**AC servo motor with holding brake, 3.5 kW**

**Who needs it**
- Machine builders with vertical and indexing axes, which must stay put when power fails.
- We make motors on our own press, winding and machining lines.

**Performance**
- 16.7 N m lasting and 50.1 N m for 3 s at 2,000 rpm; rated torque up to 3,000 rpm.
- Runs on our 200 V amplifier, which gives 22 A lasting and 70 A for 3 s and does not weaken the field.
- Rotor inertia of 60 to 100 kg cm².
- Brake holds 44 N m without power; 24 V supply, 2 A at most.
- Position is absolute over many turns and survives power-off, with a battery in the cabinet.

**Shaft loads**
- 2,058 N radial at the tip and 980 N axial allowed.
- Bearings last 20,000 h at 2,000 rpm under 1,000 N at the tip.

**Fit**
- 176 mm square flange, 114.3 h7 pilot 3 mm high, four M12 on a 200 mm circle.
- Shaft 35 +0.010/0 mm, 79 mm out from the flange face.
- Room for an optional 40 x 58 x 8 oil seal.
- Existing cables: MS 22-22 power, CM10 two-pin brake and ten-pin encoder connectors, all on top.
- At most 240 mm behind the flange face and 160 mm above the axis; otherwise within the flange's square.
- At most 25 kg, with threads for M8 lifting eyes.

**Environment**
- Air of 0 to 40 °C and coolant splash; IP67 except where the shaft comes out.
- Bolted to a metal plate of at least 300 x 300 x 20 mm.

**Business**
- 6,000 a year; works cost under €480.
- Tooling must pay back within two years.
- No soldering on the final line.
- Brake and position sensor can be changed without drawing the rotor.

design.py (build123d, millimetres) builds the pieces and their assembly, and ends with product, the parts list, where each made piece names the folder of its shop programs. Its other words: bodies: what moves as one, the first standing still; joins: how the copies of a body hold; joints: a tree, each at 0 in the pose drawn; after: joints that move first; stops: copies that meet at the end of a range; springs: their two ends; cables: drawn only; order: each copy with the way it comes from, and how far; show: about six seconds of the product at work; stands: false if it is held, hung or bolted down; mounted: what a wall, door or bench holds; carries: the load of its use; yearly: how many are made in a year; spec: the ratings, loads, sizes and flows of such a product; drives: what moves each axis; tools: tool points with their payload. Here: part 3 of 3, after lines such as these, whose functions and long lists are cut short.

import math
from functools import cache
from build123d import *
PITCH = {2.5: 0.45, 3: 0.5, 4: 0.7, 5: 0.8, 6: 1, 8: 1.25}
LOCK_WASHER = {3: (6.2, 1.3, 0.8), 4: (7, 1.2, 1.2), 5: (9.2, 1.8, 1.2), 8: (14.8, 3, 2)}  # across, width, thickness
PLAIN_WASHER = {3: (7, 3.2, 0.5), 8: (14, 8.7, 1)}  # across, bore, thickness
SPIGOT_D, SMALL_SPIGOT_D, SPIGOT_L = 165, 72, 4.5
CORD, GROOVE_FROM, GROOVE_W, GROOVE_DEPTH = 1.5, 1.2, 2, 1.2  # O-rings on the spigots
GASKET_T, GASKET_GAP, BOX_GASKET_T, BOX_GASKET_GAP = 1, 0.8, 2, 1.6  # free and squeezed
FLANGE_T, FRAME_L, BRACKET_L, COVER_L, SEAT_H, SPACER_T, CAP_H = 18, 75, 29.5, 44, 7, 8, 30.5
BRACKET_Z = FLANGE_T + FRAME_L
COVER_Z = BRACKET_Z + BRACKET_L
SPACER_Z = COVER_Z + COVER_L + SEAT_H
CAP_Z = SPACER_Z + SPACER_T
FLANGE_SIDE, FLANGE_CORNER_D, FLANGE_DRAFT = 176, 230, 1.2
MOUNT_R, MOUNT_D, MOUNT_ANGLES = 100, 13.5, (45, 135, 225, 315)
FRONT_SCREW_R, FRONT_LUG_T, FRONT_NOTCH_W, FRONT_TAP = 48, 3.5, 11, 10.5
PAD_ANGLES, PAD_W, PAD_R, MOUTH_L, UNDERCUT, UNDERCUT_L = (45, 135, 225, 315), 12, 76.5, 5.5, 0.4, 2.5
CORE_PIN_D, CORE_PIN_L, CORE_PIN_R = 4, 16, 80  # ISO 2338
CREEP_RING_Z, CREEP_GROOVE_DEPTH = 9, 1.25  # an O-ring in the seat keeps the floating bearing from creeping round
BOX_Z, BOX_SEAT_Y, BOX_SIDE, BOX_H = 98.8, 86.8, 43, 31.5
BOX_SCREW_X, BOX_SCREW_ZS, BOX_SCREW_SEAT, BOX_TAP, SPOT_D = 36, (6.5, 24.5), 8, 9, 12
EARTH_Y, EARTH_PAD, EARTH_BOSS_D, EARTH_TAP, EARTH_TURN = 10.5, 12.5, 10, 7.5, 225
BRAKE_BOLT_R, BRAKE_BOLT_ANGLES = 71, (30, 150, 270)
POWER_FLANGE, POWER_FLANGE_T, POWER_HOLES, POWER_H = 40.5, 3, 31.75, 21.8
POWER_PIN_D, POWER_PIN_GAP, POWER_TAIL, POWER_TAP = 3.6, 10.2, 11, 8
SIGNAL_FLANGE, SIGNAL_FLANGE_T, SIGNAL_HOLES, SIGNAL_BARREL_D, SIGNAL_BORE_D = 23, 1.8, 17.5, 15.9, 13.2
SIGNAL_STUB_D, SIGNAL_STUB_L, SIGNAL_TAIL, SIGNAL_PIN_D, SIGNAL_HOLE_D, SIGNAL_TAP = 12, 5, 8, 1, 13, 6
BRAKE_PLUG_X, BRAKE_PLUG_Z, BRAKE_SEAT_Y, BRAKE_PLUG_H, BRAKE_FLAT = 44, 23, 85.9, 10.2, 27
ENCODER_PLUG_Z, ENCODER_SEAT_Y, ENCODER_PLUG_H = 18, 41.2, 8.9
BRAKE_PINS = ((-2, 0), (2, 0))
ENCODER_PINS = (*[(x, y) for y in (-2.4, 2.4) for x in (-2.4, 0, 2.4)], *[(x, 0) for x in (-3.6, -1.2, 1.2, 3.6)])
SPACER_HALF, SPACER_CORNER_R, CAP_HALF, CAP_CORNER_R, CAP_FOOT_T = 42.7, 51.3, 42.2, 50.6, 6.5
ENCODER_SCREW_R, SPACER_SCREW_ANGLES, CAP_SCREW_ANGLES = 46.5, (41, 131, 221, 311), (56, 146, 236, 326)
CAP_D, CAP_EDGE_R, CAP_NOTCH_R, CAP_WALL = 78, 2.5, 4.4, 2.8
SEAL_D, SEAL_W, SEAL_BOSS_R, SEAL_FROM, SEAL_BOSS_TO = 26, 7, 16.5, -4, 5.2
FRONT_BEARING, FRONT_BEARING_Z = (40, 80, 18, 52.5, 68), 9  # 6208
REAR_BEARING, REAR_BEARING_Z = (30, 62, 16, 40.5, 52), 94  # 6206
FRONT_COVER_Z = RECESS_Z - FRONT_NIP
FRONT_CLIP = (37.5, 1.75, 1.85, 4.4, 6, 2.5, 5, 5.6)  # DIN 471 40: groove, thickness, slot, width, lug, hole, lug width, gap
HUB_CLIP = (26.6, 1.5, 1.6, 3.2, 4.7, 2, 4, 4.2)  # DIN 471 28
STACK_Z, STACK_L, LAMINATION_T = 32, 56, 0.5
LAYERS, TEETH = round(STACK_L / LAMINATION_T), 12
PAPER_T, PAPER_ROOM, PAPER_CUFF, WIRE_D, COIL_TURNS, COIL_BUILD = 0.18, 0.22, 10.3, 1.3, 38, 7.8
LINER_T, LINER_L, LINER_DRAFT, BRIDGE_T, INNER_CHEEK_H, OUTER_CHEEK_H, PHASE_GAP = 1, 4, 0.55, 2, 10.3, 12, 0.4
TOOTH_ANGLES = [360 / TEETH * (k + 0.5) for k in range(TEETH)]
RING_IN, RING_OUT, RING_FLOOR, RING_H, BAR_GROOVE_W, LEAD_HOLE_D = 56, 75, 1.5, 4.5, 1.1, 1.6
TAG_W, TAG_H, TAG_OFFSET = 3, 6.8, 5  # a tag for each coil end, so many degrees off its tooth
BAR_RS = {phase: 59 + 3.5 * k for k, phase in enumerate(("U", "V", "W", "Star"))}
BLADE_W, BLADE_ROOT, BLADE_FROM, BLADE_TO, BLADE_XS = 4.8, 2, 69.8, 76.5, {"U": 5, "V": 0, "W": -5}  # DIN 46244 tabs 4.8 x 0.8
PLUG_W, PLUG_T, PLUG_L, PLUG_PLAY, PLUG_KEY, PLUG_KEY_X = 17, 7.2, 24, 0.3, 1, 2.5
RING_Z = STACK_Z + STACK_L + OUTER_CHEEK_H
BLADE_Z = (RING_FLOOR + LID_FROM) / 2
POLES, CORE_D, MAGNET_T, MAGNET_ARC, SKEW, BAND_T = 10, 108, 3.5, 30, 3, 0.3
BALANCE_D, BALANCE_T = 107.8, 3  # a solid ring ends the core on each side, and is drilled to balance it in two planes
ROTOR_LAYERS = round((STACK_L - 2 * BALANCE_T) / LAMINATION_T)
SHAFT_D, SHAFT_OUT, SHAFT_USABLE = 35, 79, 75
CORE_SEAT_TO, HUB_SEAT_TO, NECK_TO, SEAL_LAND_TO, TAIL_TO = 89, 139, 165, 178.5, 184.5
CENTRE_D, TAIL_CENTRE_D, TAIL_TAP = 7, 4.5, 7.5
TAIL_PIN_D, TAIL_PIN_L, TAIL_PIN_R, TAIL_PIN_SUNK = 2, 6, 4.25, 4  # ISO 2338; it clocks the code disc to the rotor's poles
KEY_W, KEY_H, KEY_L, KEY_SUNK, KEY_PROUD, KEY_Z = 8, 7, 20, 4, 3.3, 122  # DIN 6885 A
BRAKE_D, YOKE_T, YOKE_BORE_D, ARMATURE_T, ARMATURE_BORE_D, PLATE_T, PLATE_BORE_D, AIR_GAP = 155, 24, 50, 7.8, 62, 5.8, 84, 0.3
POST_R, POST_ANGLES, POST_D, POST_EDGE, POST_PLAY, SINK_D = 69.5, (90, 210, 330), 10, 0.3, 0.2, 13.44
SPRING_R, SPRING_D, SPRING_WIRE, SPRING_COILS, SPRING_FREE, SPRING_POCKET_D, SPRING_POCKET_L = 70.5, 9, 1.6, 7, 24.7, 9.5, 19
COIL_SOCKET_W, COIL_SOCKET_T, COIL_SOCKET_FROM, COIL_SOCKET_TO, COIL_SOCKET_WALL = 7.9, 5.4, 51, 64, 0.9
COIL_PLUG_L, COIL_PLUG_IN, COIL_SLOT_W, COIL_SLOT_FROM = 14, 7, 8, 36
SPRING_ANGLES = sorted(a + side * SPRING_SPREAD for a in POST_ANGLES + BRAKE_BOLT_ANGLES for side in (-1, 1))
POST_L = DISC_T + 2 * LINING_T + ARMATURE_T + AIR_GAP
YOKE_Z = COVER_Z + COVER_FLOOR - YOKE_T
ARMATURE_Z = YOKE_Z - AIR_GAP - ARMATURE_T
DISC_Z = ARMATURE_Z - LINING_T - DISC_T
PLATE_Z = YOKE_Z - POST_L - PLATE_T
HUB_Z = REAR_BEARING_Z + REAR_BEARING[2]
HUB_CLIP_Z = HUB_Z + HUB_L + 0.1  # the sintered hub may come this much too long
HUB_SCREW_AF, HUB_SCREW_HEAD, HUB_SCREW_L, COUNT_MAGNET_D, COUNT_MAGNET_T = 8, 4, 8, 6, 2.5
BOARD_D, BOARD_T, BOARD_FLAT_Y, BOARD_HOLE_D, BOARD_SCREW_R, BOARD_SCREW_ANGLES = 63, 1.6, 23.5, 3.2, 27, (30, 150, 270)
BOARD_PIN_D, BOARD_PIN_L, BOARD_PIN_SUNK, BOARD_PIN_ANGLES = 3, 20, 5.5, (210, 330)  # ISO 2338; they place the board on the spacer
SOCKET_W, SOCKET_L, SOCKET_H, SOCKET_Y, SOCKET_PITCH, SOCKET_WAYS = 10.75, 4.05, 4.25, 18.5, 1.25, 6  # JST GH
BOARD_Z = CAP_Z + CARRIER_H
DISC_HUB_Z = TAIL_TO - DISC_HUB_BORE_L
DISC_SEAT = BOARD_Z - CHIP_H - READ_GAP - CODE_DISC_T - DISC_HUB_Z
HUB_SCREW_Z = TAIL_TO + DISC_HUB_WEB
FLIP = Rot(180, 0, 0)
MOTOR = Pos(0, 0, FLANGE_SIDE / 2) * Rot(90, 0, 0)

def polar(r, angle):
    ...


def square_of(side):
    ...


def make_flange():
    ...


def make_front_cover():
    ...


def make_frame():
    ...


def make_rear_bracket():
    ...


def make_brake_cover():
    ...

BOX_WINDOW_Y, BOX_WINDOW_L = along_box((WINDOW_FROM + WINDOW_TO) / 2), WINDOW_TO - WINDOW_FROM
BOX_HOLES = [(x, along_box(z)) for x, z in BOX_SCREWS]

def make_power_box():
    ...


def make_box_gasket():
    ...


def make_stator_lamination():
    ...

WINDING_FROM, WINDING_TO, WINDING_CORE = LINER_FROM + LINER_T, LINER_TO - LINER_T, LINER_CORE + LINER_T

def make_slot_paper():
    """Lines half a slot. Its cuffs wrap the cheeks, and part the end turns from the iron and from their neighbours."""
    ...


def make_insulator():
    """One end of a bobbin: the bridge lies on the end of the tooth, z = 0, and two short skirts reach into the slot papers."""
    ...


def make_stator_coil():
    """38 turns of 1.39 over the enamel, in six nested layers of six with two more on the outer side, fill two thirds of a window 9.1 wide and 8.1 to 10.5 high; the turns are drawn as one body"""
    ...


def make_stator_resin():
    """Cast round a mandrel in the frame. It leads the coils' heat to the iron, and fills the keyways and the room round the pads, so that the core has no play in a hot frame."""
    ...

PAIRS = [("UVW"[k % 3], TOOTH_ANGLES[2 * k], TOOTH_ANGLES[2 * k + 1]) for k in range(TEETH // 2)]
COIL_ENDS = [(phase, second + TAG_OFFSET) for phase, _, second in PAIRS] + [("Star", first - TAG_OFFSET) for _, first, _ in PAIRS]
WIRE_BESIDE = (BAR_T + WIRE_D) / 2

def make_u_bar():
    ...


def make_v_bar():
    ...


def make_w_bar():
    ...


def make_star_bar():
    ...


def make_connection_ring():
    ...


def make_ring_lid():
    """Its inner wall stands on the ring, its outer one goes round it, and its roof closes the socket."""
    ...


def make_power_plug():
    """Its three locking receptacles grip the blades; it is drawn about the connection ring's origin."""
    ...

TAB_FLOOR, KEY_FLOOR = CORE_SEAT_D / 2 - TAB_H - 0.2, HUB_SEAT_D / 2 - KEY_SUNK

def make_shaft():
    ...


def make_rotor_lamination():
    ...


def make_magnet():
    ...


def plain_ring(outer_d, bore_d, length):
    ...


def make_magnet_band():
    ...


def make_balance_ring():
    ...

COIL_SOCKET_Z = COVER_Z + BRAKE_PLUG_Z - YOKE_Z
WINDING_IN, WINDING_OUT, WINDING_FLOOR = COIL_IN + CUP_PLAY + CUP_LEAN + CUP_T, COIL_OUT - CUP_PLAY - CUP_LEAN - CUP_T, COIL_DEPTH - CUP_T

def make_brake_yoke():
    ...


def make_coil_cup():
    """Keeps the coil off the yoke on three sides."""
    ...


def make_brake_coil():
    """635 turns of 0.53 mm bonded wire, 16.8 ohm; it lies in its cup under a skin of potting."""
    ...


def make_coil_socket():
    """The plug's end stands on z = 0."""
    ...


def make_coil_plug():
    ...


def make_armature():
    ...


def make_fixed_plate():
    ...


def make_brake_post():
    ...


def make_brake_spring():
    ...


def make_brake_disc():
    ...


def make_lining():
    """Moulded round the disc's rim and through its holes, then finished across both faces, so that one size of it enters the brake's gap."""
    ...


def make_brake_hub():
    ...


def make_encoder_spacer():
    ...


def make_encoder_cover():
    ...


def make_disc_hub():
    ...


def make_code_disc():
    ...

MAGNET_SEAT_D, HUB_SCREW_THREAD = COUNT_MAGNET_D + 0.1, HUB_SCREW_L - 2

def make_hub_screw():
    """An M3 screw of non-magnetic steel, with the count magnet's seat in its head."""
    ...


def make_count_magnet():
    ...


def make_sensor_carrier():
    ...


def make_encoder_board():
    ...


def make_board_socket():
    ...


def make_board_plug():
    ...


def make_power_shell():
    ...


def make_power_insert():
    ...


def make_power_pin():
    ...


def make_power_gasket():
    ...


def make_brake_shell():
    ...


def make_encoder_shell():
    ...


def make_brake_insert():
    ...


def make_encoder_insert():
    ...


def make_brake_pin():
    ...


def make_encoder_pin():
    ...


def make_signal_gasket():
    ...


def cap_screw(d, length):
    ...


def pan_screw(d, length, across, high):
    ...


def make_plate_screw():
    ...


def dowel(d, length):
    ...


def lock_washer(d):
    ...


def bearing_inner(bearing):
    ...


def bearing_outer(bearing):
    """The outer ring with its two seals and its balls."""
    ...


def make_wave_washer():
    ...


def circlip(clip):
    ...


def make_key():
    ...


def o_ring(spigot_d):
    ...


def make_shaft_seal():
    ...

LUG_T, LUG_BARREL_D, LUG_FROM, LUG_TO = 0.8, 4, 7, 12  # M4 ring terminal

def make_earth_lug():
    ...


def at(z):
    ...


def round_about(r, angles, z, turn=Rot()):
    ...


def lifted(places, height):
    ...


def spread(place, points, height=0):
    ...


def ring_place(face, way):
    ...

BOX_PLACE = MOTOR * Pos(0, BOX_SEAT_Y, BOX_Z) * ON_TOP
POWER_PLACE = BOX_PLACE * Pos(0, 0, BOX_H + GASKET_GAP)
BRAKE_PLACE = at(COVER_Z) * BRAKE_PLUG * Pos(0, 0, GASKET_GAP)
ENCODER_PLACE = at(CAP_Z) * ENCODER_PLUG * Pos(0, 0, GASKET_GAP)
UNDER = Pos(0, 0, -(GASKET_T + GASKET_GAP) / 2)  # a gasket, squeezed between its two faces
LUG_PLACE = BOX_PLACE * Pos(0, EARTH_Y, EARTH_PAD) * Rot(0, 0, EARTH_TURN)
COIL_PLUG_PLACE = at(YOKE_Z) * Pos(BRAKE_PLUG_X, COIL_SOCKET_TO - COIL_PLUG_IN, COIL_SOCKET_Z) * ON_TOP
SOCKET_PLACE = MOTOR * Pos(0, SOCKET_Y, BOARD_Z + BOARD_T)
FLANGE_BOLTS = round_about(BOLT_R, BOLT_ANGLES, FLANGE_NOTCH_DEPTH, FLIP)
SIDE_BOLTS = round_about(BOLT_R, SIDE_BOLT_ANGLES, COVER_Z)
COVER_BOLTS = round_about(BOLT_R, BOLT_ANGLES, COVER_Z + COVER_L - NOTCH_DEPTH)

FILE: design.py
BRAKE_BOLTS = round_about(BRAKE_BOLT_R, BRAKE_BOLT_ANGLES, COVER_Z + COVER_L)
SPACER_SCREWS = round_about(ENCODER_SCREW_R, SPACER_SCREW_ANGLES, CAP_Z)
CAP_SCREWS = round_about(ENCODER_SCREW_R, CAP_SCREW_ANGLES, CAP_Z + CAP_FOOT_T + PLAIN_WASHER[3][2])
BOARD_SCREWS = round_about(BOARD_SCREW_R, BOARD_SCREW_ANGLES, BOARD_Z + BOARD_T + PLAIN_WASHER[3][2])
FOOT_SCREWS = spread(BOX_PLACE, BOX_HOLES, BOX_SCREW_SEAT)
POWER_SCREWS = spread(POWER_PLACE, square_of(POWER_HOLES), POWER_FLANGE_T)
LAYER_ZS = [STACK_Z + k * LAMINATION_T for k in range(LAYERS)]
MAGNET_PLACES = [at(STACK_Z + row * STACK_L / 2) * Rot(0, 0, k * 360 / POLES + (row - 0.5) * SKEW - MAGNET_ARC / 2) for row in (0, 1) for k in range(POLES)]
ROTOR_PLACES = [at(STACK_Z + BALANCE_T + (k + 1) * LAMINATION_T) * FLIP if k < ROTOR_LAYERS / 2 else at(STACK_Z + BALANCE_T + k * LAMINATION_T) for k in range(ROTOR_LAYERS)]


def copies(part, places):
    return [place * part for place in places]


if __name__ == "__main__":
    assembly = Compound(children=[
        at(0) * make_flange(),  # Flange-1
        at(FRONT_COVER_Z) * make_front_cover(),  # Front cover-1
        at(FLANGE_T) * make_frame(),  # Frame-1
        *copies(dowel(CORE_PIN_D, CORE_PIN_L), round_about(CORE_PIN_R, PAD_ANGLES, FLANGE_T + MOUTH_L)),  # Core dowel
        at(BRACKET_Z) * make_rear_bracket(),  # Rear bracket-1
        at(COVER_Z) * make_brake_cover(),  # Brake cover-1
        BOX_PLACE * make_power_box(),  # Power box-1
        BOX_PLACE * Pos(0, BOX_WINDOW_Y, (BOX_GASKET_GAP - BOX_GASKET_T) / 2) * make_box_gasket(),  # Box gasket-1
        *copies(make_stator_lamination(), [at(z) * Rot(0, 0, a) for a in TOOTH_ANGLES for z in LAYER_ZS]),  # Stator lamination
        *copies(make_slot_paper(), [at(STACK_Z + STACK_L / 2) * Rot(0, 0, a) * turn for a in TOOTH_ANGLES for turn in (Rot(), FLIP)]),  # Slot paper
        *copies(make_insulator(), [at(z) * Rot(0, 0, a) * turn for a in TOOTH_ANGLES for z, turn in ((STACK_Z, FLIP), (STACK_Z + STACK_L, Rot()))]),  # Insulator
        *copies(make_stator_coil(), [at(STACK_Z + STACK_L / 2) * Rot(0, 0, a) for a in TOOTH_ANGLES]),  # Stator coil
        at(0) * make_stator_resin(),  # Stator resin-1
        at(RING_Z) * make_connection_ring(),  # Connection ring-1
        at(RING_Z) * make_u_bar(),  # U bar-1
        at(RING_Z) * make_v_bar(),  # V bar-1
        at(RING_Z) * make_w_bar(),  # W bar-1
        at(RING_Z) * make_star_bar(),  # Star bar-1
        at(RING_Z) * make_ring_lid(),  # Ring lid-1
        at(RING_Z) * make_power_plug(),  # Power plug-1
        at(0) * make_shaft(),  # Shaft-1
        *copies(make_rotor_lamination(), ROTOR_PLACES),  # Rotor lamination
        *copies(make_magnet(), MAGNET_PLACES),  # Magnet
        at(STACK_Z) * make_magnet_band(),  # Magnet band-1
        *copies(make_balance_ring(), [at(STACK_Z), at(STACK_Z + STACK_L - BALANCE_T)]),  # Balance ring
        at(FRONT_BEARING_Z) * bearing_inner(FRONT_BEARING),  # Front bearing inner ring-1
        at(FRONT_BEARING_Z) * bearing_outer(FRONT_BEARING),  # Front bearing outer ring-1
        at(FRONT_BEARING_Z - FRONT_CLIP[1]) * circlip(FRONT_CLIP),  # Bearing circlip-1
        at(REAR_BEARING_Z) * bearing_inner(REAR_BEARING),  # Rear bearing inner ring-1
        at(REAR_BEARING_Z) * bearing_outer(REAR_BEARING),  # Rear bearing outer ring-1
        at(HUB_Z) * make_wave_washer(),  # Wave washer-1
        at(BRACKET_Z + CREEP_RING_Z) * o_ring(REAR_BEARING[1] + 2 * CORD),  # Bearing O-ring-1
        MOTOR * Pos(KEY_FLOOR, 0, KEY_Z) * Rot(0, 90, 0) * make_key(),  # Key-1
        at(HUB_Z) * make_brake_hub(),  # Brake hub-1
        at(HUB_CLIP_Z) * circlip(HUB_CLIP),  # Hub circlip-1
        at(YOKE_Z) * make_brake_yoke(),  # Brake yoke-1
        at(YOKE_Z) * make_coil_cup(),  # Coil cup-1
        at(YOKE_Z) * make_brake_coil(),  # Brake coil-1
        COIL_PLUG_PLACE * make_coil_socket(),  # Coil socket-1
        COIL_PLUG_PLACE * make_coil_plug(),  # Coil plug-1
        *copies(make_brake_spring(), round_about(SPRING_R, SPRING_ANGLES, YOKE_Z - AIR_GAP)),  # Brake spring
        at(ARMATURE_Z) * make_armature(),  # Armature-1
        at(DISC_Z) * make_brake_disc(),  # Brake disc-1
        at(DISC_Z) * make_lining(),  # Lining-1
        *copies(make_brake_post(), round_about(POST_R, POST_ANGLES, YOKE_Z - POST_L)),  # Brake post
        at(PLATE_Z) * make_fixed_plate(),  # Fixed plate-1
        *copies(make_plate_screw(), round_about(POST_R, POST_ANGLES, PLATE_Z, FLIP)),  # Plate screw
        at(SPACER_Z) * make_encoder_spacer(),  # Encoder spacer-1
        at(SPACER_Z + SEAL_FROM + SEAL_W + 0.3) * FLIP * make_shaft_seal(),  # Shaft seal-1
        at(DISC_HUB_Z) * make_disc_hub(),  # Disc hub-1
        at(DISC_HUB_Z + DISC_SEAT) * make_code_disc(),  # Code disc-1
        MOTOR * Pos(TAIL_PIN_R, 0, TAIL_TO - TAIL_PIN_SUNK) * dowel(TAIL_PIN_D, TAIL_PIN_L),  # Hub dowel-1
        at(HUB_SCREW_Z) * make_hub_screw(),  # Hub screw-1
        at(HUB_SCREW_Z + HUB_SCREW_HEAD) * make_count_magnet(),  # Count magnet-1
        *copies(dowel(BOARD_PIN_D, BOARD_PIN_L), round_about(BOARD_SCREW_R, BOARD_PIN_ANGLES, CAP_Z - BOARD_PIN_SUNK)),  # Board dowel
        at(CAP_Z) * make_sensor_carrier(),  # Sensor carrier-1
        at(BOARD_Z) * make_encoder_board(),  # Encoder board-1
        SOCKET_PLACE * make_board_socket(),  # Board socket-1
        SOCKET_PLACE * make_board_plug(),  # Board plug-1
        *copies(pan_screw(3, 20, 5.6, 2.4), lifted(BOARD_SCREWS, LOCK_WASHER[3][2])),  # Board screw
        at(CAP_Z) * make_encoder_cover(),  # Encoder cover-1
        POWER_PLACE * make_power_shell(),  # Power shell-1
        POWER_PLACE * make_power_insert(),  # Power insert-1
        *copies(make_power_pin(), spread(POWER_PLACE, square_of(POWER_PIN_GAP))),  # Power pin
        POWER_PLACE * UNDER * make_power_gasket(),  # Power gasket-1
        BRAKE_PLACE * make_brake_shell(),  # Brake shell-1
        BRAKE_PLACE * make_brake_insert(),  # Brake insert-1
        *copies(make_brake_pin(), spread(BRAKE_PLACE, BRAKE_PINS)),  # Brake pin
        ENCODER_PLACE * make_encoder_shell(),  # Encoder shell-1
        ENCODER_PLACE * make_encoder_insert(),  # Encoder insert-1
        *copies(make_encoder_pin(), spread(ENCODER_PLACE, ENCODER_PINS)),  # Encoder pin
        *copies(make_signal_gasket(), [BRAKE_PLACE * UNDER, ENCODER_PLACE * UNDER]),  # Signal gasket
        *copies(o_ring(SPIGOT_D), [ring_place(FLANGE_T, 1), ring_place(BRACKET_Z, -1), ring_place(COVER_Z, 1)]),  # Housing O-ring
        *copies(o_ring(SMALL_SPIGOT_D), [ring_place(SPACER_Z, -1), ring_place(CAP_Z, 1)]),  # Encoder O-ring
        *copies(lock_washer(8), FLANGE_BOLTS + SIDE_BOLTS + COVER_BOLTS),  # Lock washer M8
        *copies(cap_screw(8, 25), lifted(FLANGE_BOLTS, LOCK_WASHER[8][2])),  # Flange bolt
        *copies(cap_screw(8, 45), lifted(SIDE_BOLTS, LOCK_WASHER[8][2])),  # Bracket bolt
        *copies(cap_screw(8, 80), lifted(COVER_BOLTS, LOCK_WASHER[8][2])),  # Cover bolt
        *copies(plain_ring(*PLAIN_WASHER[8]), BRAKE_BOLTS),  # Sealing washer
        *copies(cap_screw(8, 16), lifted(BRAKE_BOLTS, PLAIN_WASHER[8][2])),  # Brake bolt
        *copies(cap_screw(5, 12), round_about(FRONT_SCREW_R, MOUNT_ANGLES, FRONT_COVER_Z - FRONT_LUG_T, FLIP)),  # Front cover screw
        *copies(lock_washer(5), FOOT_SCREWS),  # Lock washer M5
        *copies(cap_screw(5, 16), lifted(FOOT_SCREWS, LOCK_WASHER[5][2])),  # Box screw
        *copies(lock_washer(4), [*SPACER_SCREWS, LUG_PLACE * Pos(0, 0, LUG_T)]),  # Lock washer M4
        *copies(cap_screw(4, 16), lifted(SPACER_SCREWS, LOCK_WASHER[4][2])),  # Spacer screw
        LUG_PLACE * make_earth_lug(),  # Earth lug-1
        LUG_PLACE * Pos(0, 0, LUG_T + LOCK_WASHER[4][2]) * cap_screw(4, 8),  # Earth screw-1
        *copies(plain_ring(*PLAIN_WASHER[3]), lifted(CAP_SCREWS + BOARD_SCREWS, -PLAIN_WASHER[3][2])),  # Washer M3
        *copies(lock_washer(3), CAP_SCREWS + POWER_SCREWS + BOARD_SCREWS),  # Lock washer M3
        *copies(pan_screw(3, 14, 5.6, 2.4), lifted(CAP_SCREWS, LOCK_WASHER[3][2])),  # Encoder cover screw
        *copies(cap_screw(3, 10), lifted(POWER_SCREWS, LOCK_WASHER[3][2])),  # Power receptacle screw
        *copies(pan_screw(2.5, 6, 5, 2.1), spread(BRAKE_PLACE, square_of(SIGNAL_HOLES), SIGNAL_FLANGE_T)),  # Brake receptacle screw
        *copies(pan_screw(2.5, 8, 4.8, 2.1), spread(ENCODER_PLACE, square_of(SIGNAL_HOLES), SIGNAL_FLANGE_T)),  # Encoder receptacle screw
    ])


# ---------------------------------------------------------------- product


def point(x, y, z):
    return [round(v, 3) for v in (MOTOR * Pos(x, y, z)).position]


def way(x, y, z):
    return [x, -z, y]


def names(piece, count, first=1):
    return [f"{piece}-{k}" for k in range(first, first + count)]


def wire(d, finish, *stops):
    return {"d": d, "finish": finish, "through": [["stator", point(*p), way(*heading)] for p, heading in stops]}


def put(what, heading=None, travel=None, **more):
    return {"put": [what] if isinstance(what, str) else what, **({"from": heading, "travel": travel} if heading else {}), **more}


def made(folder, material, finish):
    return {"folder": folder, "material": material, "finish": finish}


def bought(name, material, finish, grams, **more):
    return {"bought": name, "material": material, "finish": finish, "grams": grams, **more}


def screw(name):
    return {"bought": name, "finish": "zinc steel"}


FRONT, REAR, TOP, UPWARD = way(0, 0, -1), way(0, 0, 1), way(0, 1, 0), (0, 1, 0)
SEGMENTS = [names("Stator lamination", LAYERS, 1 + k * LAYERS) for k in range(TEETH)]
ROTOR_STACK, MAGNETS = names("Rotor lamination", ROTOR_LAYERS), names("Magnet", 2 * POLES)
BARS = [f"{phase} bar-1" for phase in BAR_RS]
LOCKED = (("Plate screw", 3, "Brake yoke-1"), ("Brake bolt", 3, "Brake yoke-1"), ("Hub screw", 1, "Shaft-1"), ("Front cover screw", 4, "Flange-1"), ("Brake receptacle screw", 4, "Brake cover-1"))
RECEPTACLES = {kind: [f"{kind} shell-1", f"{kind} insert-1", *names(f"{kind} pin", pins)] for kind, pins in (("Power", 4), ("Brake", len(BRAKE_PINS)), ("Encoder", len(ENCODER_PINS)))}


def thread(male, start, end):
    return {"threads": [{"male": male, "d": 3, "pitch": PITCH[3], "from": [0, 0, start], "to": [0, 0, end]}]}


def coil_end(bar, angle):
    """From the coil's end turn up through the connection ring, to the tip of its tag."""
    r = BAR_RS[bar] + WIRE_BESIDE
    start = [((*polar(WINDING_FROM + 2, angle), CROWN), (*polar(-1, angle), 1))] if r < WINDING_FROM else [((*polar(r, angle), CROWN), (0, 0, 1))]
    return wire(WIRE_D, "copper", *start, *[((*polar(r, angle), RING_Z + z), (0, 0, 1)) for z in (0, RING_FLOOR + TAG_H)])


def power_lead(finish, start, heading, pin):
    tail = BOX_SEAT_Y + BOX_H + GASKET_GAP - POWER_TAIL
    return wire(3, finish, (start, heading), ((pin[0] * POWER_PIN_GAP / 2, tail, BOX_Z + pin[1] * POWER_PIN_GAP / 2), UPWARD))


def earth_lead():
    x, y = polar(LUG_TO - 0.5, EARTH_TURN)
    start = (x, BOX_SEAT_Y + EARTH_PAD + LUG_BARREL_D / 2, BOX_Z - EARTH_Y - y)
    return power_lead("green plastic", start, (polar(1, EARTH_TURN)[0], 0.5, -polar(1, EARTH_TURN)[1]), (-1, -1))


def brake_leads(side):
    """From the coil to its socket, and from the plug to the receptacle."""
    x, z = BRAKE_PLUG_X + side, YOKE_Z + COIL_SOCKET_Z
    plug = COIL_SOCKET_TO - COIL_PLUG_IN + COIL_PLUG_L
    return [wire(1.5, "yellow plastic", ((x, math.sqrt(WINDING_OUT**2 - x**2), z), UPWARD), ((x, COIL_SOCKET_FROM, z), UPWARD)),
            wire(1.5, "yellow plastic", ((x + side / 2, plug, z), UPWARD), ((BRAKE_PLUG_X + side * BRAKE_PINS[1][0], BRAKE_SEAT_Y + GASKET_GAP - SIGNAL_TAIL, z), UPWARD))]


def encoder_lead(k, finish):
    """One loop of slack over the board lets the cover be lifted and the plug be pulled."""
    x, y = sorted(ENCODER_PINS[:SOCKET_WAYS])[k]
    lane, low, high = (k - (SOCKET_WAYS - 1) / 2) * SOCKET_PITCH, BOARD_Z + BOARD_T + SOCKET_H / 2, CAP_Z + CAP_H - CAP_WALL - 3
    return wire(0.9, finish, ((lane, SOCKET_Y + 4.5, low), UPWARD), ((LOOP_R, SOCKET_Y + 4.5 + LOOP_R - lane, low + 1), (1, 0, 0)), ((2 * LOOP_R - lane, SOCKET_Y, (low + high) / 2), (0, -1, 0)),
                ((LOOP_R / 2, lane - LOOP_R / 2, high), (-1, 0, 0)), ((lane - LOOP_R, SOCKET_Y - 2, high), UPWARD),
                ((x, ENCODER_SEAT_Y + GASKET_GAP - SIGNAL_TAIL, CAP_Z + ENCODER_PLUG_Z - y), UPWARD))


CROWN, LOOP_R = STACK_Z + STACK_L + BRIDGE_T + COIL_BUILD, 6
BEARING_GRADE = "clearance C3, FKM lips, polyurea grease for 150 C"
COIL_UNIT = "keyed wire-to-wire connector, 2 ways at 3 mm, latching, 5 A, 125 C"
POWER_UNIT = "MS3102A22-22P power receptacle, 4 pins, 500 V 46 A"
BRAKE_UNIT = "CM10-R2P brake receptacle, 2 pins, 10 A"
ENCODER_UNIT = "CM10-R10P encoder receptacle, 10 pins, 3 A"

product = {
    "name": "AC servo motor with brake, 3.5 kW, 176 mm flange",
    "yearly": 6000,
    "pieces": {
        "Flange": made("flange", "aluminium A356", "black paint"),
        "Front cover": made("front_cover", "aluminium A380", "aluminium"),
        "Frame": made("frame", "aluminium 6063-T6", "black paint"),
        "Rear bracket": made("rear_bracket", "aluminium A356", "black paint"),
        "Brake cover": made("brake_cover", "aluminium A356", "black paint"),
        "Power box": made("power_box", "aluminium A356", "black paint"),
        "Box gasket": made("box_gasket", "rubber FKM", "black rubber"),
        "Stator lamination": made("stator_lamination", "electrical steel M400-50A", "grey steel"),
        "Insulator": made("insulator", "PPS-GF40", "#e8e2cf plastic"),
        "Connection ring": made("connection_ring", "PPS-GF40", "#e8e2cf plastic"),
        "Ring lid": made("ring_lid", "PBT-GF30 V0", "#e8e2cf plastic"),
        **{f"{phase} bar": made(f"{phase.lower()}_bar", "copper", "copper") for phase in BAR_RS},
        "Shaft": made("shaft", "steel C45", "bright steel") | thread(False, TAIL_TO, TAIL_TO - TAIL_TAP),
        "Rotor lamination": made("rotor_lamination", "electrical steel M400-50A", "grey steel"),
        "Balance ring": made("balance_ring", "mild steel S235", "bright steel"),
        "Brake hub": made("brake_hub", "sintered steel", "grey steel"),
        "Brake yoke": made("brake_yoke", "mild steel S235", "zinc steel"),
        "Coil cup": made("coil_cup", "PBT-GF30 V0", "#e8e2cf plastic"),
        "Brake spring": made("brake_spring", "spring steel", "blackened steel"),
        "Armature": made("armature", "mild steel S235", "zinc steel"),
        "Brake disc": made("brake_disc", "steel C45", "bright steel"),
        "Lining": made("lining", "bakelite", "#5a4632 plastic"),  # a phenolic friction compound with a static friction of 0.35 or more
        "Brake post": made("brake_post", "free-cutting steel 11SMnPb30", "zinc steel"),
        "Fixed plate": made("fixed_plate", "mild steel S235", "zinc steel"),
        "Encoder spacer": made("encoder_spacer", "aluminium A380", "black paint"),
        "Disc hub": made("disc_hub", "aluminium 6061-T6", "aluminium"),
        "Hub screw": made("hub_screw", "stainless steel 303", "stainless steel") | thread(True, -HUB_SCREW_L, HUB_SCREW_THREAD - HUB_SCREW_L),
        "Sensor carrier": made("sensor_carrier", "PBT-GF30", "black plastic"),
        "Encoder board": made("encoder_board", "FR4", "green"),
        "Encoder cover": made("encoder_cover", "PBT-GF30", "#2b2c2e plastic"),
        # wire, tape and paper are bought by the reel; the maker winds the coils and the band, and cuts and creases the paper
        "Slot paper": bought(f"aramid slot paper {PAPER_T} mm, class 220", "aramid paper", "#efe6c8 plastic", 0.5, flexible=True),
        "Stator coil": bought(f"enamelled copper winding wire {WIRE_D} mm, grade 2, class 180, {COIL_TURNS} turns", "copper", "copper", 81),
        "Stator resin": bought("filled epoxy potting resin, 0.8 W/m K, class 180", "epoxy resin", "#d8d4c8 plastic", 397),
        "Brake coil": bought("enamelled copper winding wire 0.53 mm, 635 turns: brake coil 24 V 34 W", "copper", "copper", 425),
        "Magnet": bought("NdFeB arc magnet N42UH, 30 x 28 x 3.5", "neodymium magnet", "nickel", 21.4),
        "Magnet band": bought("glass-fibre banding tape, epoxy, wound 0.3 thick", "glass fibre", "#c9b36a plastic", 11),
        "Front bearing inner ring": bought(f"ball bearing 6208-2RS, 40 x 80 x 18, {BEARING_GRADE}", "bearing steel 100Cr6", "bright steel", 125),
        "Front bearing outer ring": bought(f"ball bearing 6208-2RS, 40 x 80 x 18, {BEARING_GRADE}", "bearing steel 100Cr6", "bright steel", 245),
        "Rear bearing inner ring": bought(f"ball bearing 6206-2RS, 30 x 62 x 16, {BEARING_GRADE}", "bearing steel 100Cr6", "bright steel", 70),
        "Rear bearing outer ring": bought(f"ball bearing 6206-2RS, 30 x 62 x 16, {BEARING_GRADE}", "bearing steel 100Cr6", "bright steel", 130),
        "Wave washer": bought("wave spring washer for bearing 6206, 61 x 52.3 x 0.8, 200 N at 2.8 high", "spring steel", "bright steel", 4.9),
        "Bearing circlip": bought("shaft circlip DIN 471 40 x 1.75, groove 37.5 x 1.85", "spring steel", "blackened spring steel", 6, flexible=True),
        "Hub circlip": bought("shaft circlip DIN 471 28 x 1.5, groove 26.6 x 1.6", "spring steel", "blackened spring steel", 2.7, flexible=True),
        "Key": bought("parallel key DIN6885 A 8 x 7 x 20, steel C45", "steel C45", "bright steel", 8),
        "Shaft seal": bought("rotary shaft seal 15 x 26 x 7, type A, FKM", "rubber FKM", "black rubber", 5.5),
        "Code disc": bought("reflective encoder code disc for iC-PZ205, chrome on glass, 512 lines and a 9-bit absolute track, 44 x 20 x 1", "glass", "clear", 3),
        "Count magnet": bought("sensor magnet 6 x 2.5, solid, magnetised across, neodymium N35SH", "neodymium magnet", "nickel", 0.5),
        "Board socket": bought("JST GH board socket SM06B-GHS-TB, 6 ways", "PA6", "white plastic", 0.3),
        "Board plug": bought("JST GH plug GHR-06V-S, 6 ways", "PBT", "white plastic", 0.2),
        "Power plug": bought("keyed plug, 3 ways at 5 mm, with locking receptacles for 4.8 x 0.8 tabs, 400 V 20 A, 150 C", "PBT", "white plastic", 4.5),
        "Coil socket": bought(f"socket of a {COIL_UNIT}", "PBT", "black plastic", 0.6),
        "Coil plug": bought(f"plug of a {COIL_UNIT}", "PBT", "black plastic", 0.5),
        "Power shell": bought(POWER_UNIT, "aluminium", "#33363a paint", 19),
        "Power insert": bought(POWER_UNIT, "phenolic", "black plastic", 11),
        "Power pin": bought(POWER_UNIT, "brass", "silver", 2.7),
        "Brake shell": bought(BRAKE_UNIT, "zinc", "nickel", 8.6),
        "Brake insert": bought(BRAKE_UNIT, "PBT", "black plastic", 0.8),
        "Brake pin": bought(BRAKE_UNIT, "brass", "gold", 0.25),
        "Encoder shell": bought(ENCODER_UNIT, "zinc", "nickel", 8.2),
        "Encoder insert": bought(ENCODER_UNIT, "PBT", "black plastic", 0.8),
        "Encoder pin": bought(ENCODER_UNIT, "brass", "gold", 0.1),
        "Power gasket": bought("MS flange gasket, shell size 22, FKM", "rubber FKM", "black rubber", 1),
        "Signal gasket": bought("CM10 flange gasket, FKM", "rubber FKM", "black rubber", 0.5),
        "Housing O-ring": {"bought": "ORING 162x1.5", "material": "rubber FKM"},
        "Encoder O-ring": {"bought": "ORING 69x1.5", "material": "rubber FKM"},
        "Bearing O-ring": {"bought": "ORING 62x1.5", "material": "rubber FKM"},
        "Earth lug": bought("crimp earth lug R2-4, for an M4 screw", "copper, tinned", "tin", 0.7),
        "Lock washer M8": bought("spring lock washer M8, DIN 127 B, 8.1 x 14.8 x 2", "zinc steel", "zinc steel", 1.6),
        "Lock washer M5": bought("spring lock washer M5, DIN 127 B, 5.1 x 9.2 x 1.2", "zinc steel", "zinc steel", 0.36),
        "Lock washer M4": bought("spring lock washer M4, DIN 7980, square section, 4.1 x 7 x 1.2", "zinc steel", "zinc steel", 0.19),
        "Lock washer M3": bought("spring lock washer M3, DIN 127 B, 3.1 x 6.2 x 0.8", "zinc steel", "zinc steel", 0.11),
        "Sealing washer": bought("bonded sealing washer for M8, 8.7 x 14 x 1, steel with an FKM lip", "zinc steel", "zinc steel", 0.7),
        "Washer M3": screw("ISO7089 M3"),
        "Flange bolt": screw("ISO4762 M8x25"),
        "Bracket bolt": screw("ISO4762 M8x45"),
        "Cover bolt": screw("ISO4762 M8x80"),
        "Brake bolt": screw("ISO4762 M8x16"),
        "Plate screw": screw("ISO10642 M6x30"),
        "Front cover screw": screw("ISO4762 M5x12"),
        "Box screw": screw("ISO4762 M5x16"),
        "Spacer screw": screw("ISO4762 M4x16"),
        "Earth screw": screw("ISO4762 M4x8"),
        "Core dowel": {"bought": f"ISO2338 {CORE_PIN_D}x{CORE_PIN_L}"},
        "Board dowel": {"bought": f"ISO2338 {BOARD_PIN_D}x{BOARD_PIN_L}"},
        "Hub dowel": {"bought": f"ISO2338 {TAIL_PIN_D}x{TAIL_PIN_L}"},
        "Power receptacle screw": screw("ISO4762 M3x10"),
        "Board screw": screw("ISO7045 M3x20"),
        "Encoder cover screw": screw("ISO7045 M3x14"),
        "Brake receptacle screw": screw("ISO7045 M2.5x6"),
        "Encoder receptacle screw": screw("TAPPING 2.5x8"),
    },
    "bodies": {
        "stator": ["Flange-1"],
        "rotor": ["Shaft-1", *ROTOR_STACK, *MAGNETS, "Magnet band-1", *names("Balance ring", 2), "Front bearing inner ring-1", "Rear bearing inner ring-1", "Bearing circlip-1",
                  "Key-1", "Brake hub-1", "Hub circlip-1", "Hub dowel-1", "Disc hub-1", "Code disc-1", "Count magnet-1", "Hub screw-1"],
        "disc": ["Brake disc-1", "Lining-1"],
        "armature": ["Armature-1"],
    },
    "joins": [
        # each segment is laser welded down the floor of its keyway; after winding, its joints are welded in their vees, below the face that fits
        *[[a, b, "weld"] for segment in SEGMENTS for a, b in zip(segment, segment[1:])],
        *[[SEGMENTS[k - 1][layer], SEGMENTS[k][layer], "weld"] for k in range(TEETH) for layer in (0, -1)],
        # The heated frame is shrunk onto the welded ring of segments, of which the four keyed ones are named
        # That fit eases above 70 C; the potting, cast round the four pads and their dowels, then carries the torque without play, and keeps the core centred and clocked.
        *[[segment[LAYERS // 2], "Frame-1", "press"] for segment, angle in zip(SEGMENTS, TOOTH_ANGLES) if angle in PAD_ANGLES],
        *[[pin, "Frame-1", "press"] for pin in names("Core dowel", len(PAD_ANGLES))],
        # the wound stator is potted in its frame under vacuum, gelled at 60 C while the frame still grips, and cured at 130 C; the same epoxy bonds the connection ring, its bars and its lid
        *[["Stator resin-1", piece, "glue"] for piece in ("Frame-1", *names("Stator coil", TEETH))],
        *[[f"Insulator-{2 * k + 1 + end}", other, "glue"] for k in range(TEETH) for end in (0, 1) for other in (SEGMENTS[k][-end], f"Stator coil-{k + 1}")],
        *[["Connection ring-1", f"Insulator-{2 * k + 2}", "glue"] for k in range(TEETH)],
        *[[piece, "Connection ring-1", "glue"] for piece in (*BARS, "Ring lid-1")],
        *[["Power plug-1", f"{phase} bar-1", "press"] for phase in BLADE_XS],  # its receptacles also latch
        # the rotor's laminations go onto the shaft as one heated stack, and are listed singly
        *[[piece, "Shaft-1", "press"] for piece in (*ROTOR_STACK, *names("Balance ring", 2), "Front bearing inner ring-1", "Rear bearing inner ring-1", "Hub dowel-1")],
        # each magnet is bonded to every lamination under it, of which one is named
        *[[magnet, other, "glue"] for k, magnet in enumerate(MAGNETS) for other in (ROTOR_STACK[-(k // POLES)], "Magnet band-1")],
        ["Lining-1", "Brake disc-1", "overmould"],
        # coil, cup, leads and socket are potted into the yoke with epoxy
        ["Brake coil-1", "Coil cup-1", "glue"],

        *[[piece, "Brake yoke-1", "glue"] for piece in ("Coil cup-1", "Coil socket-1")],
        ["Coil plug-1", "Coil socket-1", "press"],  # the plug also latches
        ["Shaft seal-1", "Encoder spacer-1", "press"],  # its lip is greased on the brake's side, with the bearings' grease
        ["Code disc-1", "Disc hub-1", "glue"],
        ["Count magnet-1", "Hub screw-1", "glue"],
        *[[pin, "Encoder spacer-1", "press"] for pin in names("Board dowel", len(BOARD_PIN_ANGLES))],
        ["Board socket-1", "Encoder board-1", "solder"],
        ["Board plug-1", "Board socket-1", "press"],  # the plug also latches
        # thread locker on the screws that have no spring washer
        *[[copy, other, "glue"] for kind, count, other in LOCKED for copy in names(kind, count)],
        *[[piece, insert, "press"] for shell, insert, *pins in RECEPTACLES.values() for piece in (shell, *pins)],
    ],
    "joints": [
        {"name": "shaft", "type": "hinge", "on": "stator", "moves": "rotor", "at": point(0, 0, 0), "axis": FRONT, "after": {"brake": AIR_GAP, "disc": AIR_GAP / 2}},
        # hot and 10% under voltage, the coil still lifts the armature against its springs when the lining has worn the gap to 0.45
        {"name": "brake", "type": "slide", "on": "stator", "moves": "armature", "at": point(0, 0, ARMATURE_Z), "axis": REAR, "range": [0, AIR_GAP]},
        {"name": "disc", "type": "slide", "on": "rotor", "moves": "disc", "at": point(0, 0, DISC_Z), "axis": REAR, "range": [0, AIR_GAP], "after": {"brake": AIR_GAP}},
    ],
    "stops": [
        {"joint": "brake", "at": 0, "between": ["Armature-1", "Lining-1"]},
        {"joint": "brake", "at": AIR_GAP, "between": ["Armature-1", "Brake yoke-1"]},
        {"joint": "disc", "at": 0, "between": ["Lining-1", "Fixed plate-1"]},
        {"joint": "disc", "at": AIR_GAP, "between": ["Lining-1", "Armature-1"]},
    ],
    "springs": [{"copy": f"Brake spring-{k + 1}", "from": ["stator", point(*polar(SPRING_R, a), YOKE_Z + SPRING_POCKET_L)], "to": ["armature", point(*polar(SPRING_R, a), YOKE_Z - AIR_GAP)]}
                for k, a in enumerate(SPRING_ANGLES)],
    "drives": [
        # wound for 3,000 rpm under the rated torque on a 200 V amplifier: back EMF 181 V at that speed, cold; 1.0 N m an ampere cold and 0.9 hot
        {"joint": "shaft", "by": ["Stator coil-1", "Magnet-1"], "rated": 16.7, "peak": 50.1, "speed": 18000, "brake": True},
    ],
    "tools": [{"on": "Shaft-1", "at": point(0, 0, -SHAFT_OUT), "payload_kg": 210}],  # a motor has no payload; this is its allowed radial load of 2,058 N
    # Supply rails, all from the amplifier's cabinet, which also holds the fuses, the overload guard, the stop button, its safe torque off and the brake's relay and varistor:
    # - Motor, three-phase 200 V, 18.5 A rated and 60 A peak for 3 s: power receptacle, three 2.5 mm2 leads, the keyed power plug, the U, V and W bars, six coil pairs, the star bar.
    # - Earth: the power receptacle's fourth pin, a 2.5 mm2 lead, the lug on a bare boss in the power box, whose bare underside is bolted to the bracket's bare seat.
    # - Brake, 24 V 1.4 A through the stop contact: brake receptacle, two 0.5 mm2 leads, the keyed coil plug, the brake coil. Without power the brake holds.
    # - Encoder, 5 V 0.2 A and a 3.6 V battery: encoder receptacle, six leads (5 V, return, serial pair, battery, shield), the board's keyed plug.
    # Each receptacle comes to the motor with its leads and plug on it, and nothing is soldered there. The slack under the power and brake receptacles isn't drawn
    "cables": [
        *[coil_end(bar, a) for bar, a in COIL_ENDS],
        *[wire(WIRE_D, "copper", *[((*polar(BAR_RS["W"], a), CROWN + rise), (*polar(1, a + 90), 0)) for a, rise in ((first + 4, 0.3), ((first + second) / 2, 1.3), (second - 4, 0.3))]) for _, first, second in PAIRS],
        *[power_lead(finish, (BLADE_XS[phase], BLADE_FROM + PLUG_L, RING_Z + BLADE_Z), UPWARD, pin)
          for phase, finish, pin in (("U", "red plastic", (1, 1)), ("V", "white plastic", (1, -1)), ("W", "black plastic", (-1, 1)))],
        earth_lead(),
        *brake_leads(-1), *brake_leads(1),
        *[encoder_lead(k, f"{colour} plastic") for k, colour in enumerate(("grey", "orange", "violet", "blue", "black", "red"))],
    ],
    "order": [
        *[{"group": f"tooth {k + 1}", "steps": [
            put(segment[0]), *[put(layer, REAR, 2) for layer in segment[1:]],
            put(names("Slot paper", 2, 2 * k + 1), REAR, 75), put(f"Insulator-{2 * k + 1}", FRONT, 35), put(f"Insulator-{2 * k + 2}", REAR, 35), put(f"Stator coil-{k + 1}", in_place="wound"),
        ]} for k, segment in enumerate(SEGMENTS)],
        {"group": "frame", "steps": [put("Frame-1"), put(names("Core dowel", len(PAD_ANGLES)), FRONT, 25)]},
        {"group": "stator", "steps": [
            put("@tooth 1"), *[put(f"@tooth {k + 1}", REAR, 90) for k in range(1, TEETH)],
            put("Connection ring-1", REAR, 10), put(BARS, REAR, 15), put("Ring lid-1", REAR, 15), put("@frame", FRONT, 85), put("Stator resin-1", in_place="poured"),
        ]},
        {"group": "rotor", "steps": [
            put("Shaft-1"), put("Hub dowel-1", REAR, 10), *[put(layer, REAR, 160) for layer in ("Balance ring-1", *ROTOR_STACK, "Balance ring-2")],
            put(MAGNETS[:POLES], FRONT, 115), put(MAGNETS[POLES:], REAR, 135), put("Magnet band-1", in_place="wound"),
            put(["Rear bearing inner ring-1", "Rear bearing outer ring-1"], REAR, 100), put("Key-1", way(1, 0, 0), 15),
        ]},
        {"group": "bracket", "steps": [
            put("Rear bracket-1"), put("Housing O-ring-2", FRONT, 10), put("Housing O-ring-3", REAR, 10), put("Wave washer-1", FRONT, 30), put("Bearing O-ring-1", FRONT, 20),
        ]},
        {"group": "disc", "steps": [put("Brake disc-1"), put("Lining-1", FRONT, 10)]},  # the lining is moulded on
        {"group": "coil", "steps": [put("Coil cup-1"), put("Brake coil-1", FRONT, 20)]},
        {"group": "brake", "steps": [
            put("Brake yoke-1"), put("@coil", FRONT, 25), put("Coil socket-1", FRONT, 15), put(names("Brake spring", len(SPRING_ANGLES)), FRONT, 25), put("Armature-1", FRONT, 15),
            put(names("Brake post", 3), FRONT, 20), put("@disc", FRONT, 15), put("Fixed plate-1", FRONT, 10), put(names("Plate screw", 3), FRONT, 40),
            put("Brake cover-1", REAR, 55), put(names("Sealing washer", 3), REAR, 15), put(names("Brake bolt", 3), REAR, 30),
        ]},
        {"group": "spacer", "steps": [
            put("Encoder spacer-1"), put("Shaft seal-1", FRONT, 15), put("Encoder O-ring-1", FRONT, 10), put("Encoder O-ring-2", REAR, 10), put(names("Board dowel", len(BOARD_PIN_ANGLES)), REAR, 15),
        ]},
        # the disc's tracks are centred on the hub's bore under a microscope before the glue sets
        {"group": "code disc", "steps": [put("Disc hub-1"), put("Code disc-1", REAR, 10)]},
        {"group": "hub screw", "steps": [put("Hub screw-1"), put("Count magnet-1", REAR, 10)]},
        {"group": "cover", "steps": [put("Encoder cover-1"), put("Signal gasket-2", TOP, 10), put(RECEPTACLES["Encoder"], TOP, 15), put(names("Encoder receptacle screw", 4), TOP, 20)]},
        {"group": "board", "steps": [put("Encoder board-1"), put("Board socket-1", REAR, 10)]},
        put("Flange-1"), put("Housing O-ring-1", REAR, 15),
        put(["Front bearing inner ring-1", "Front bearing outer ring-1"], FRONT, 35),
        put("@rotor", REAR, 115), put("Bearing circlip-1", FRONT, 95), put("Front cover-1", FRONT, 95), put(names("Front cover screw", 4), FRONT, 25),
        put("@stator", REAR, 175), put(names("Lock washer M8", 4), FRONT, 20), put(names("Flange bolt", 4), FRONT, 40),
        put("@bracket", REAR, 105), put(names("Lock washer M8", 2, 5), REAR, 15), put(names("Bracket bolt", 2), REAR, 55),
        put("Brake hub-1", REAR, 85), put("Hub circlip-1", REAR, 60),
        # the brake is powered open, and the shaft turned, while the hub's lead-in lifts the disc and the teeth find each other
        put("@brake", REAR, 75), put(names("Lock washer M8", 4, 7), REAR, 25), put(names("Cover bolt", 4), REAR, 100),
        put("@spacer", REAR, 25), put(names("Lock washer M4", 4), REAR, 10), put(names("Spacer screw", 4), REAR, 25),
        put("@code disc", REAR, 15), put("@hub screw", REAR, 20),
        put("Sensor carrier-1", REAR, 20), put("@board", REAR, 10), put(names("Washer M3", 3, 5), REAR, 10), put(names("Lock washer M3", 3, 9), REAR, 10),
        put(names("Board screw", 3), REAR, 30), put("Board plug-1", TOP, 8),
        put("@cover", REAR, 25), put(names("Washer M3", 4), REAR, 30), put(names("Lock washer M3", 4), REAR, 30), put(names("Encoder cover screw", 4), REAR, 40),
        put("Signal gasket-1", TOP, 10), put("Coil plug-1", TOP, 35), put(RECEPTACLES["Brake"], TOP, 15), put(names("Brake receptacle screw", 4), TOP, 20),
        put("Box gasket-1", TOP, 10), put("Power box-1", TOP, 15), put(names("Lock washer M5", 4), TOP, 30), put(names("Box screw", 4), TOP, 45),
        put("Power gasket-1", TOP, 10), put("Power plug-1", TOP, 55), put("Earth lug-1", TOP, 25), put("Lock washer M4-5", TOP, 25), put("Earth screw-1", TOP, 35),
        put(RECEPTACLES["Power"], TOP, 20), put(names("Lock washer M3", 4, 5), TOP, 25), put(names("Power receptacle screw", 4), TOP, 35),
        # on the test stand the read heads calibrate themselves over some turns; direct current then holds the rotor on phase U, and the encoder stores that angle and its turn counter's offset
    ],
    "show": [
        {"move": {"brake": AIR_GAP}, "seconds": 0.3},
        {"move": {"disc": AIR_GAP / 2}, "seconds": 0.2},
        {"move": {"shaft": 1080}, "seconds": 2.5},
        {"move": {"shaft": 900}, "seconds": 0.8},
        {"move": {"shaft": 0}, "seconds": 1.8},
        {"move": {"disc": 0}, "seconds": 0.1},
        {"move": {"brake": 0}, "seconds": 0.3},
    ],
    "carries": [{"on": ["Shaft-1"], "newtons": 2058}],
    "stands": False,
    "mounted": ["Flange-1"],
    "spec": {
        "grams": 22000, "size": [FLANGE_SIDE, 291, 229], "volts": 200, "watts": 3500, "ip": 67,
        "mates": [["Flange-1", "PCD 200"]],
        "loads": [{"joint": "shaft", "newton_metres": 50.1}, {"on": "Shaft-1", "newtons": 980, "way": REAR, "at": point(0, 0, -SHAFT_OUT)}],
    },
}
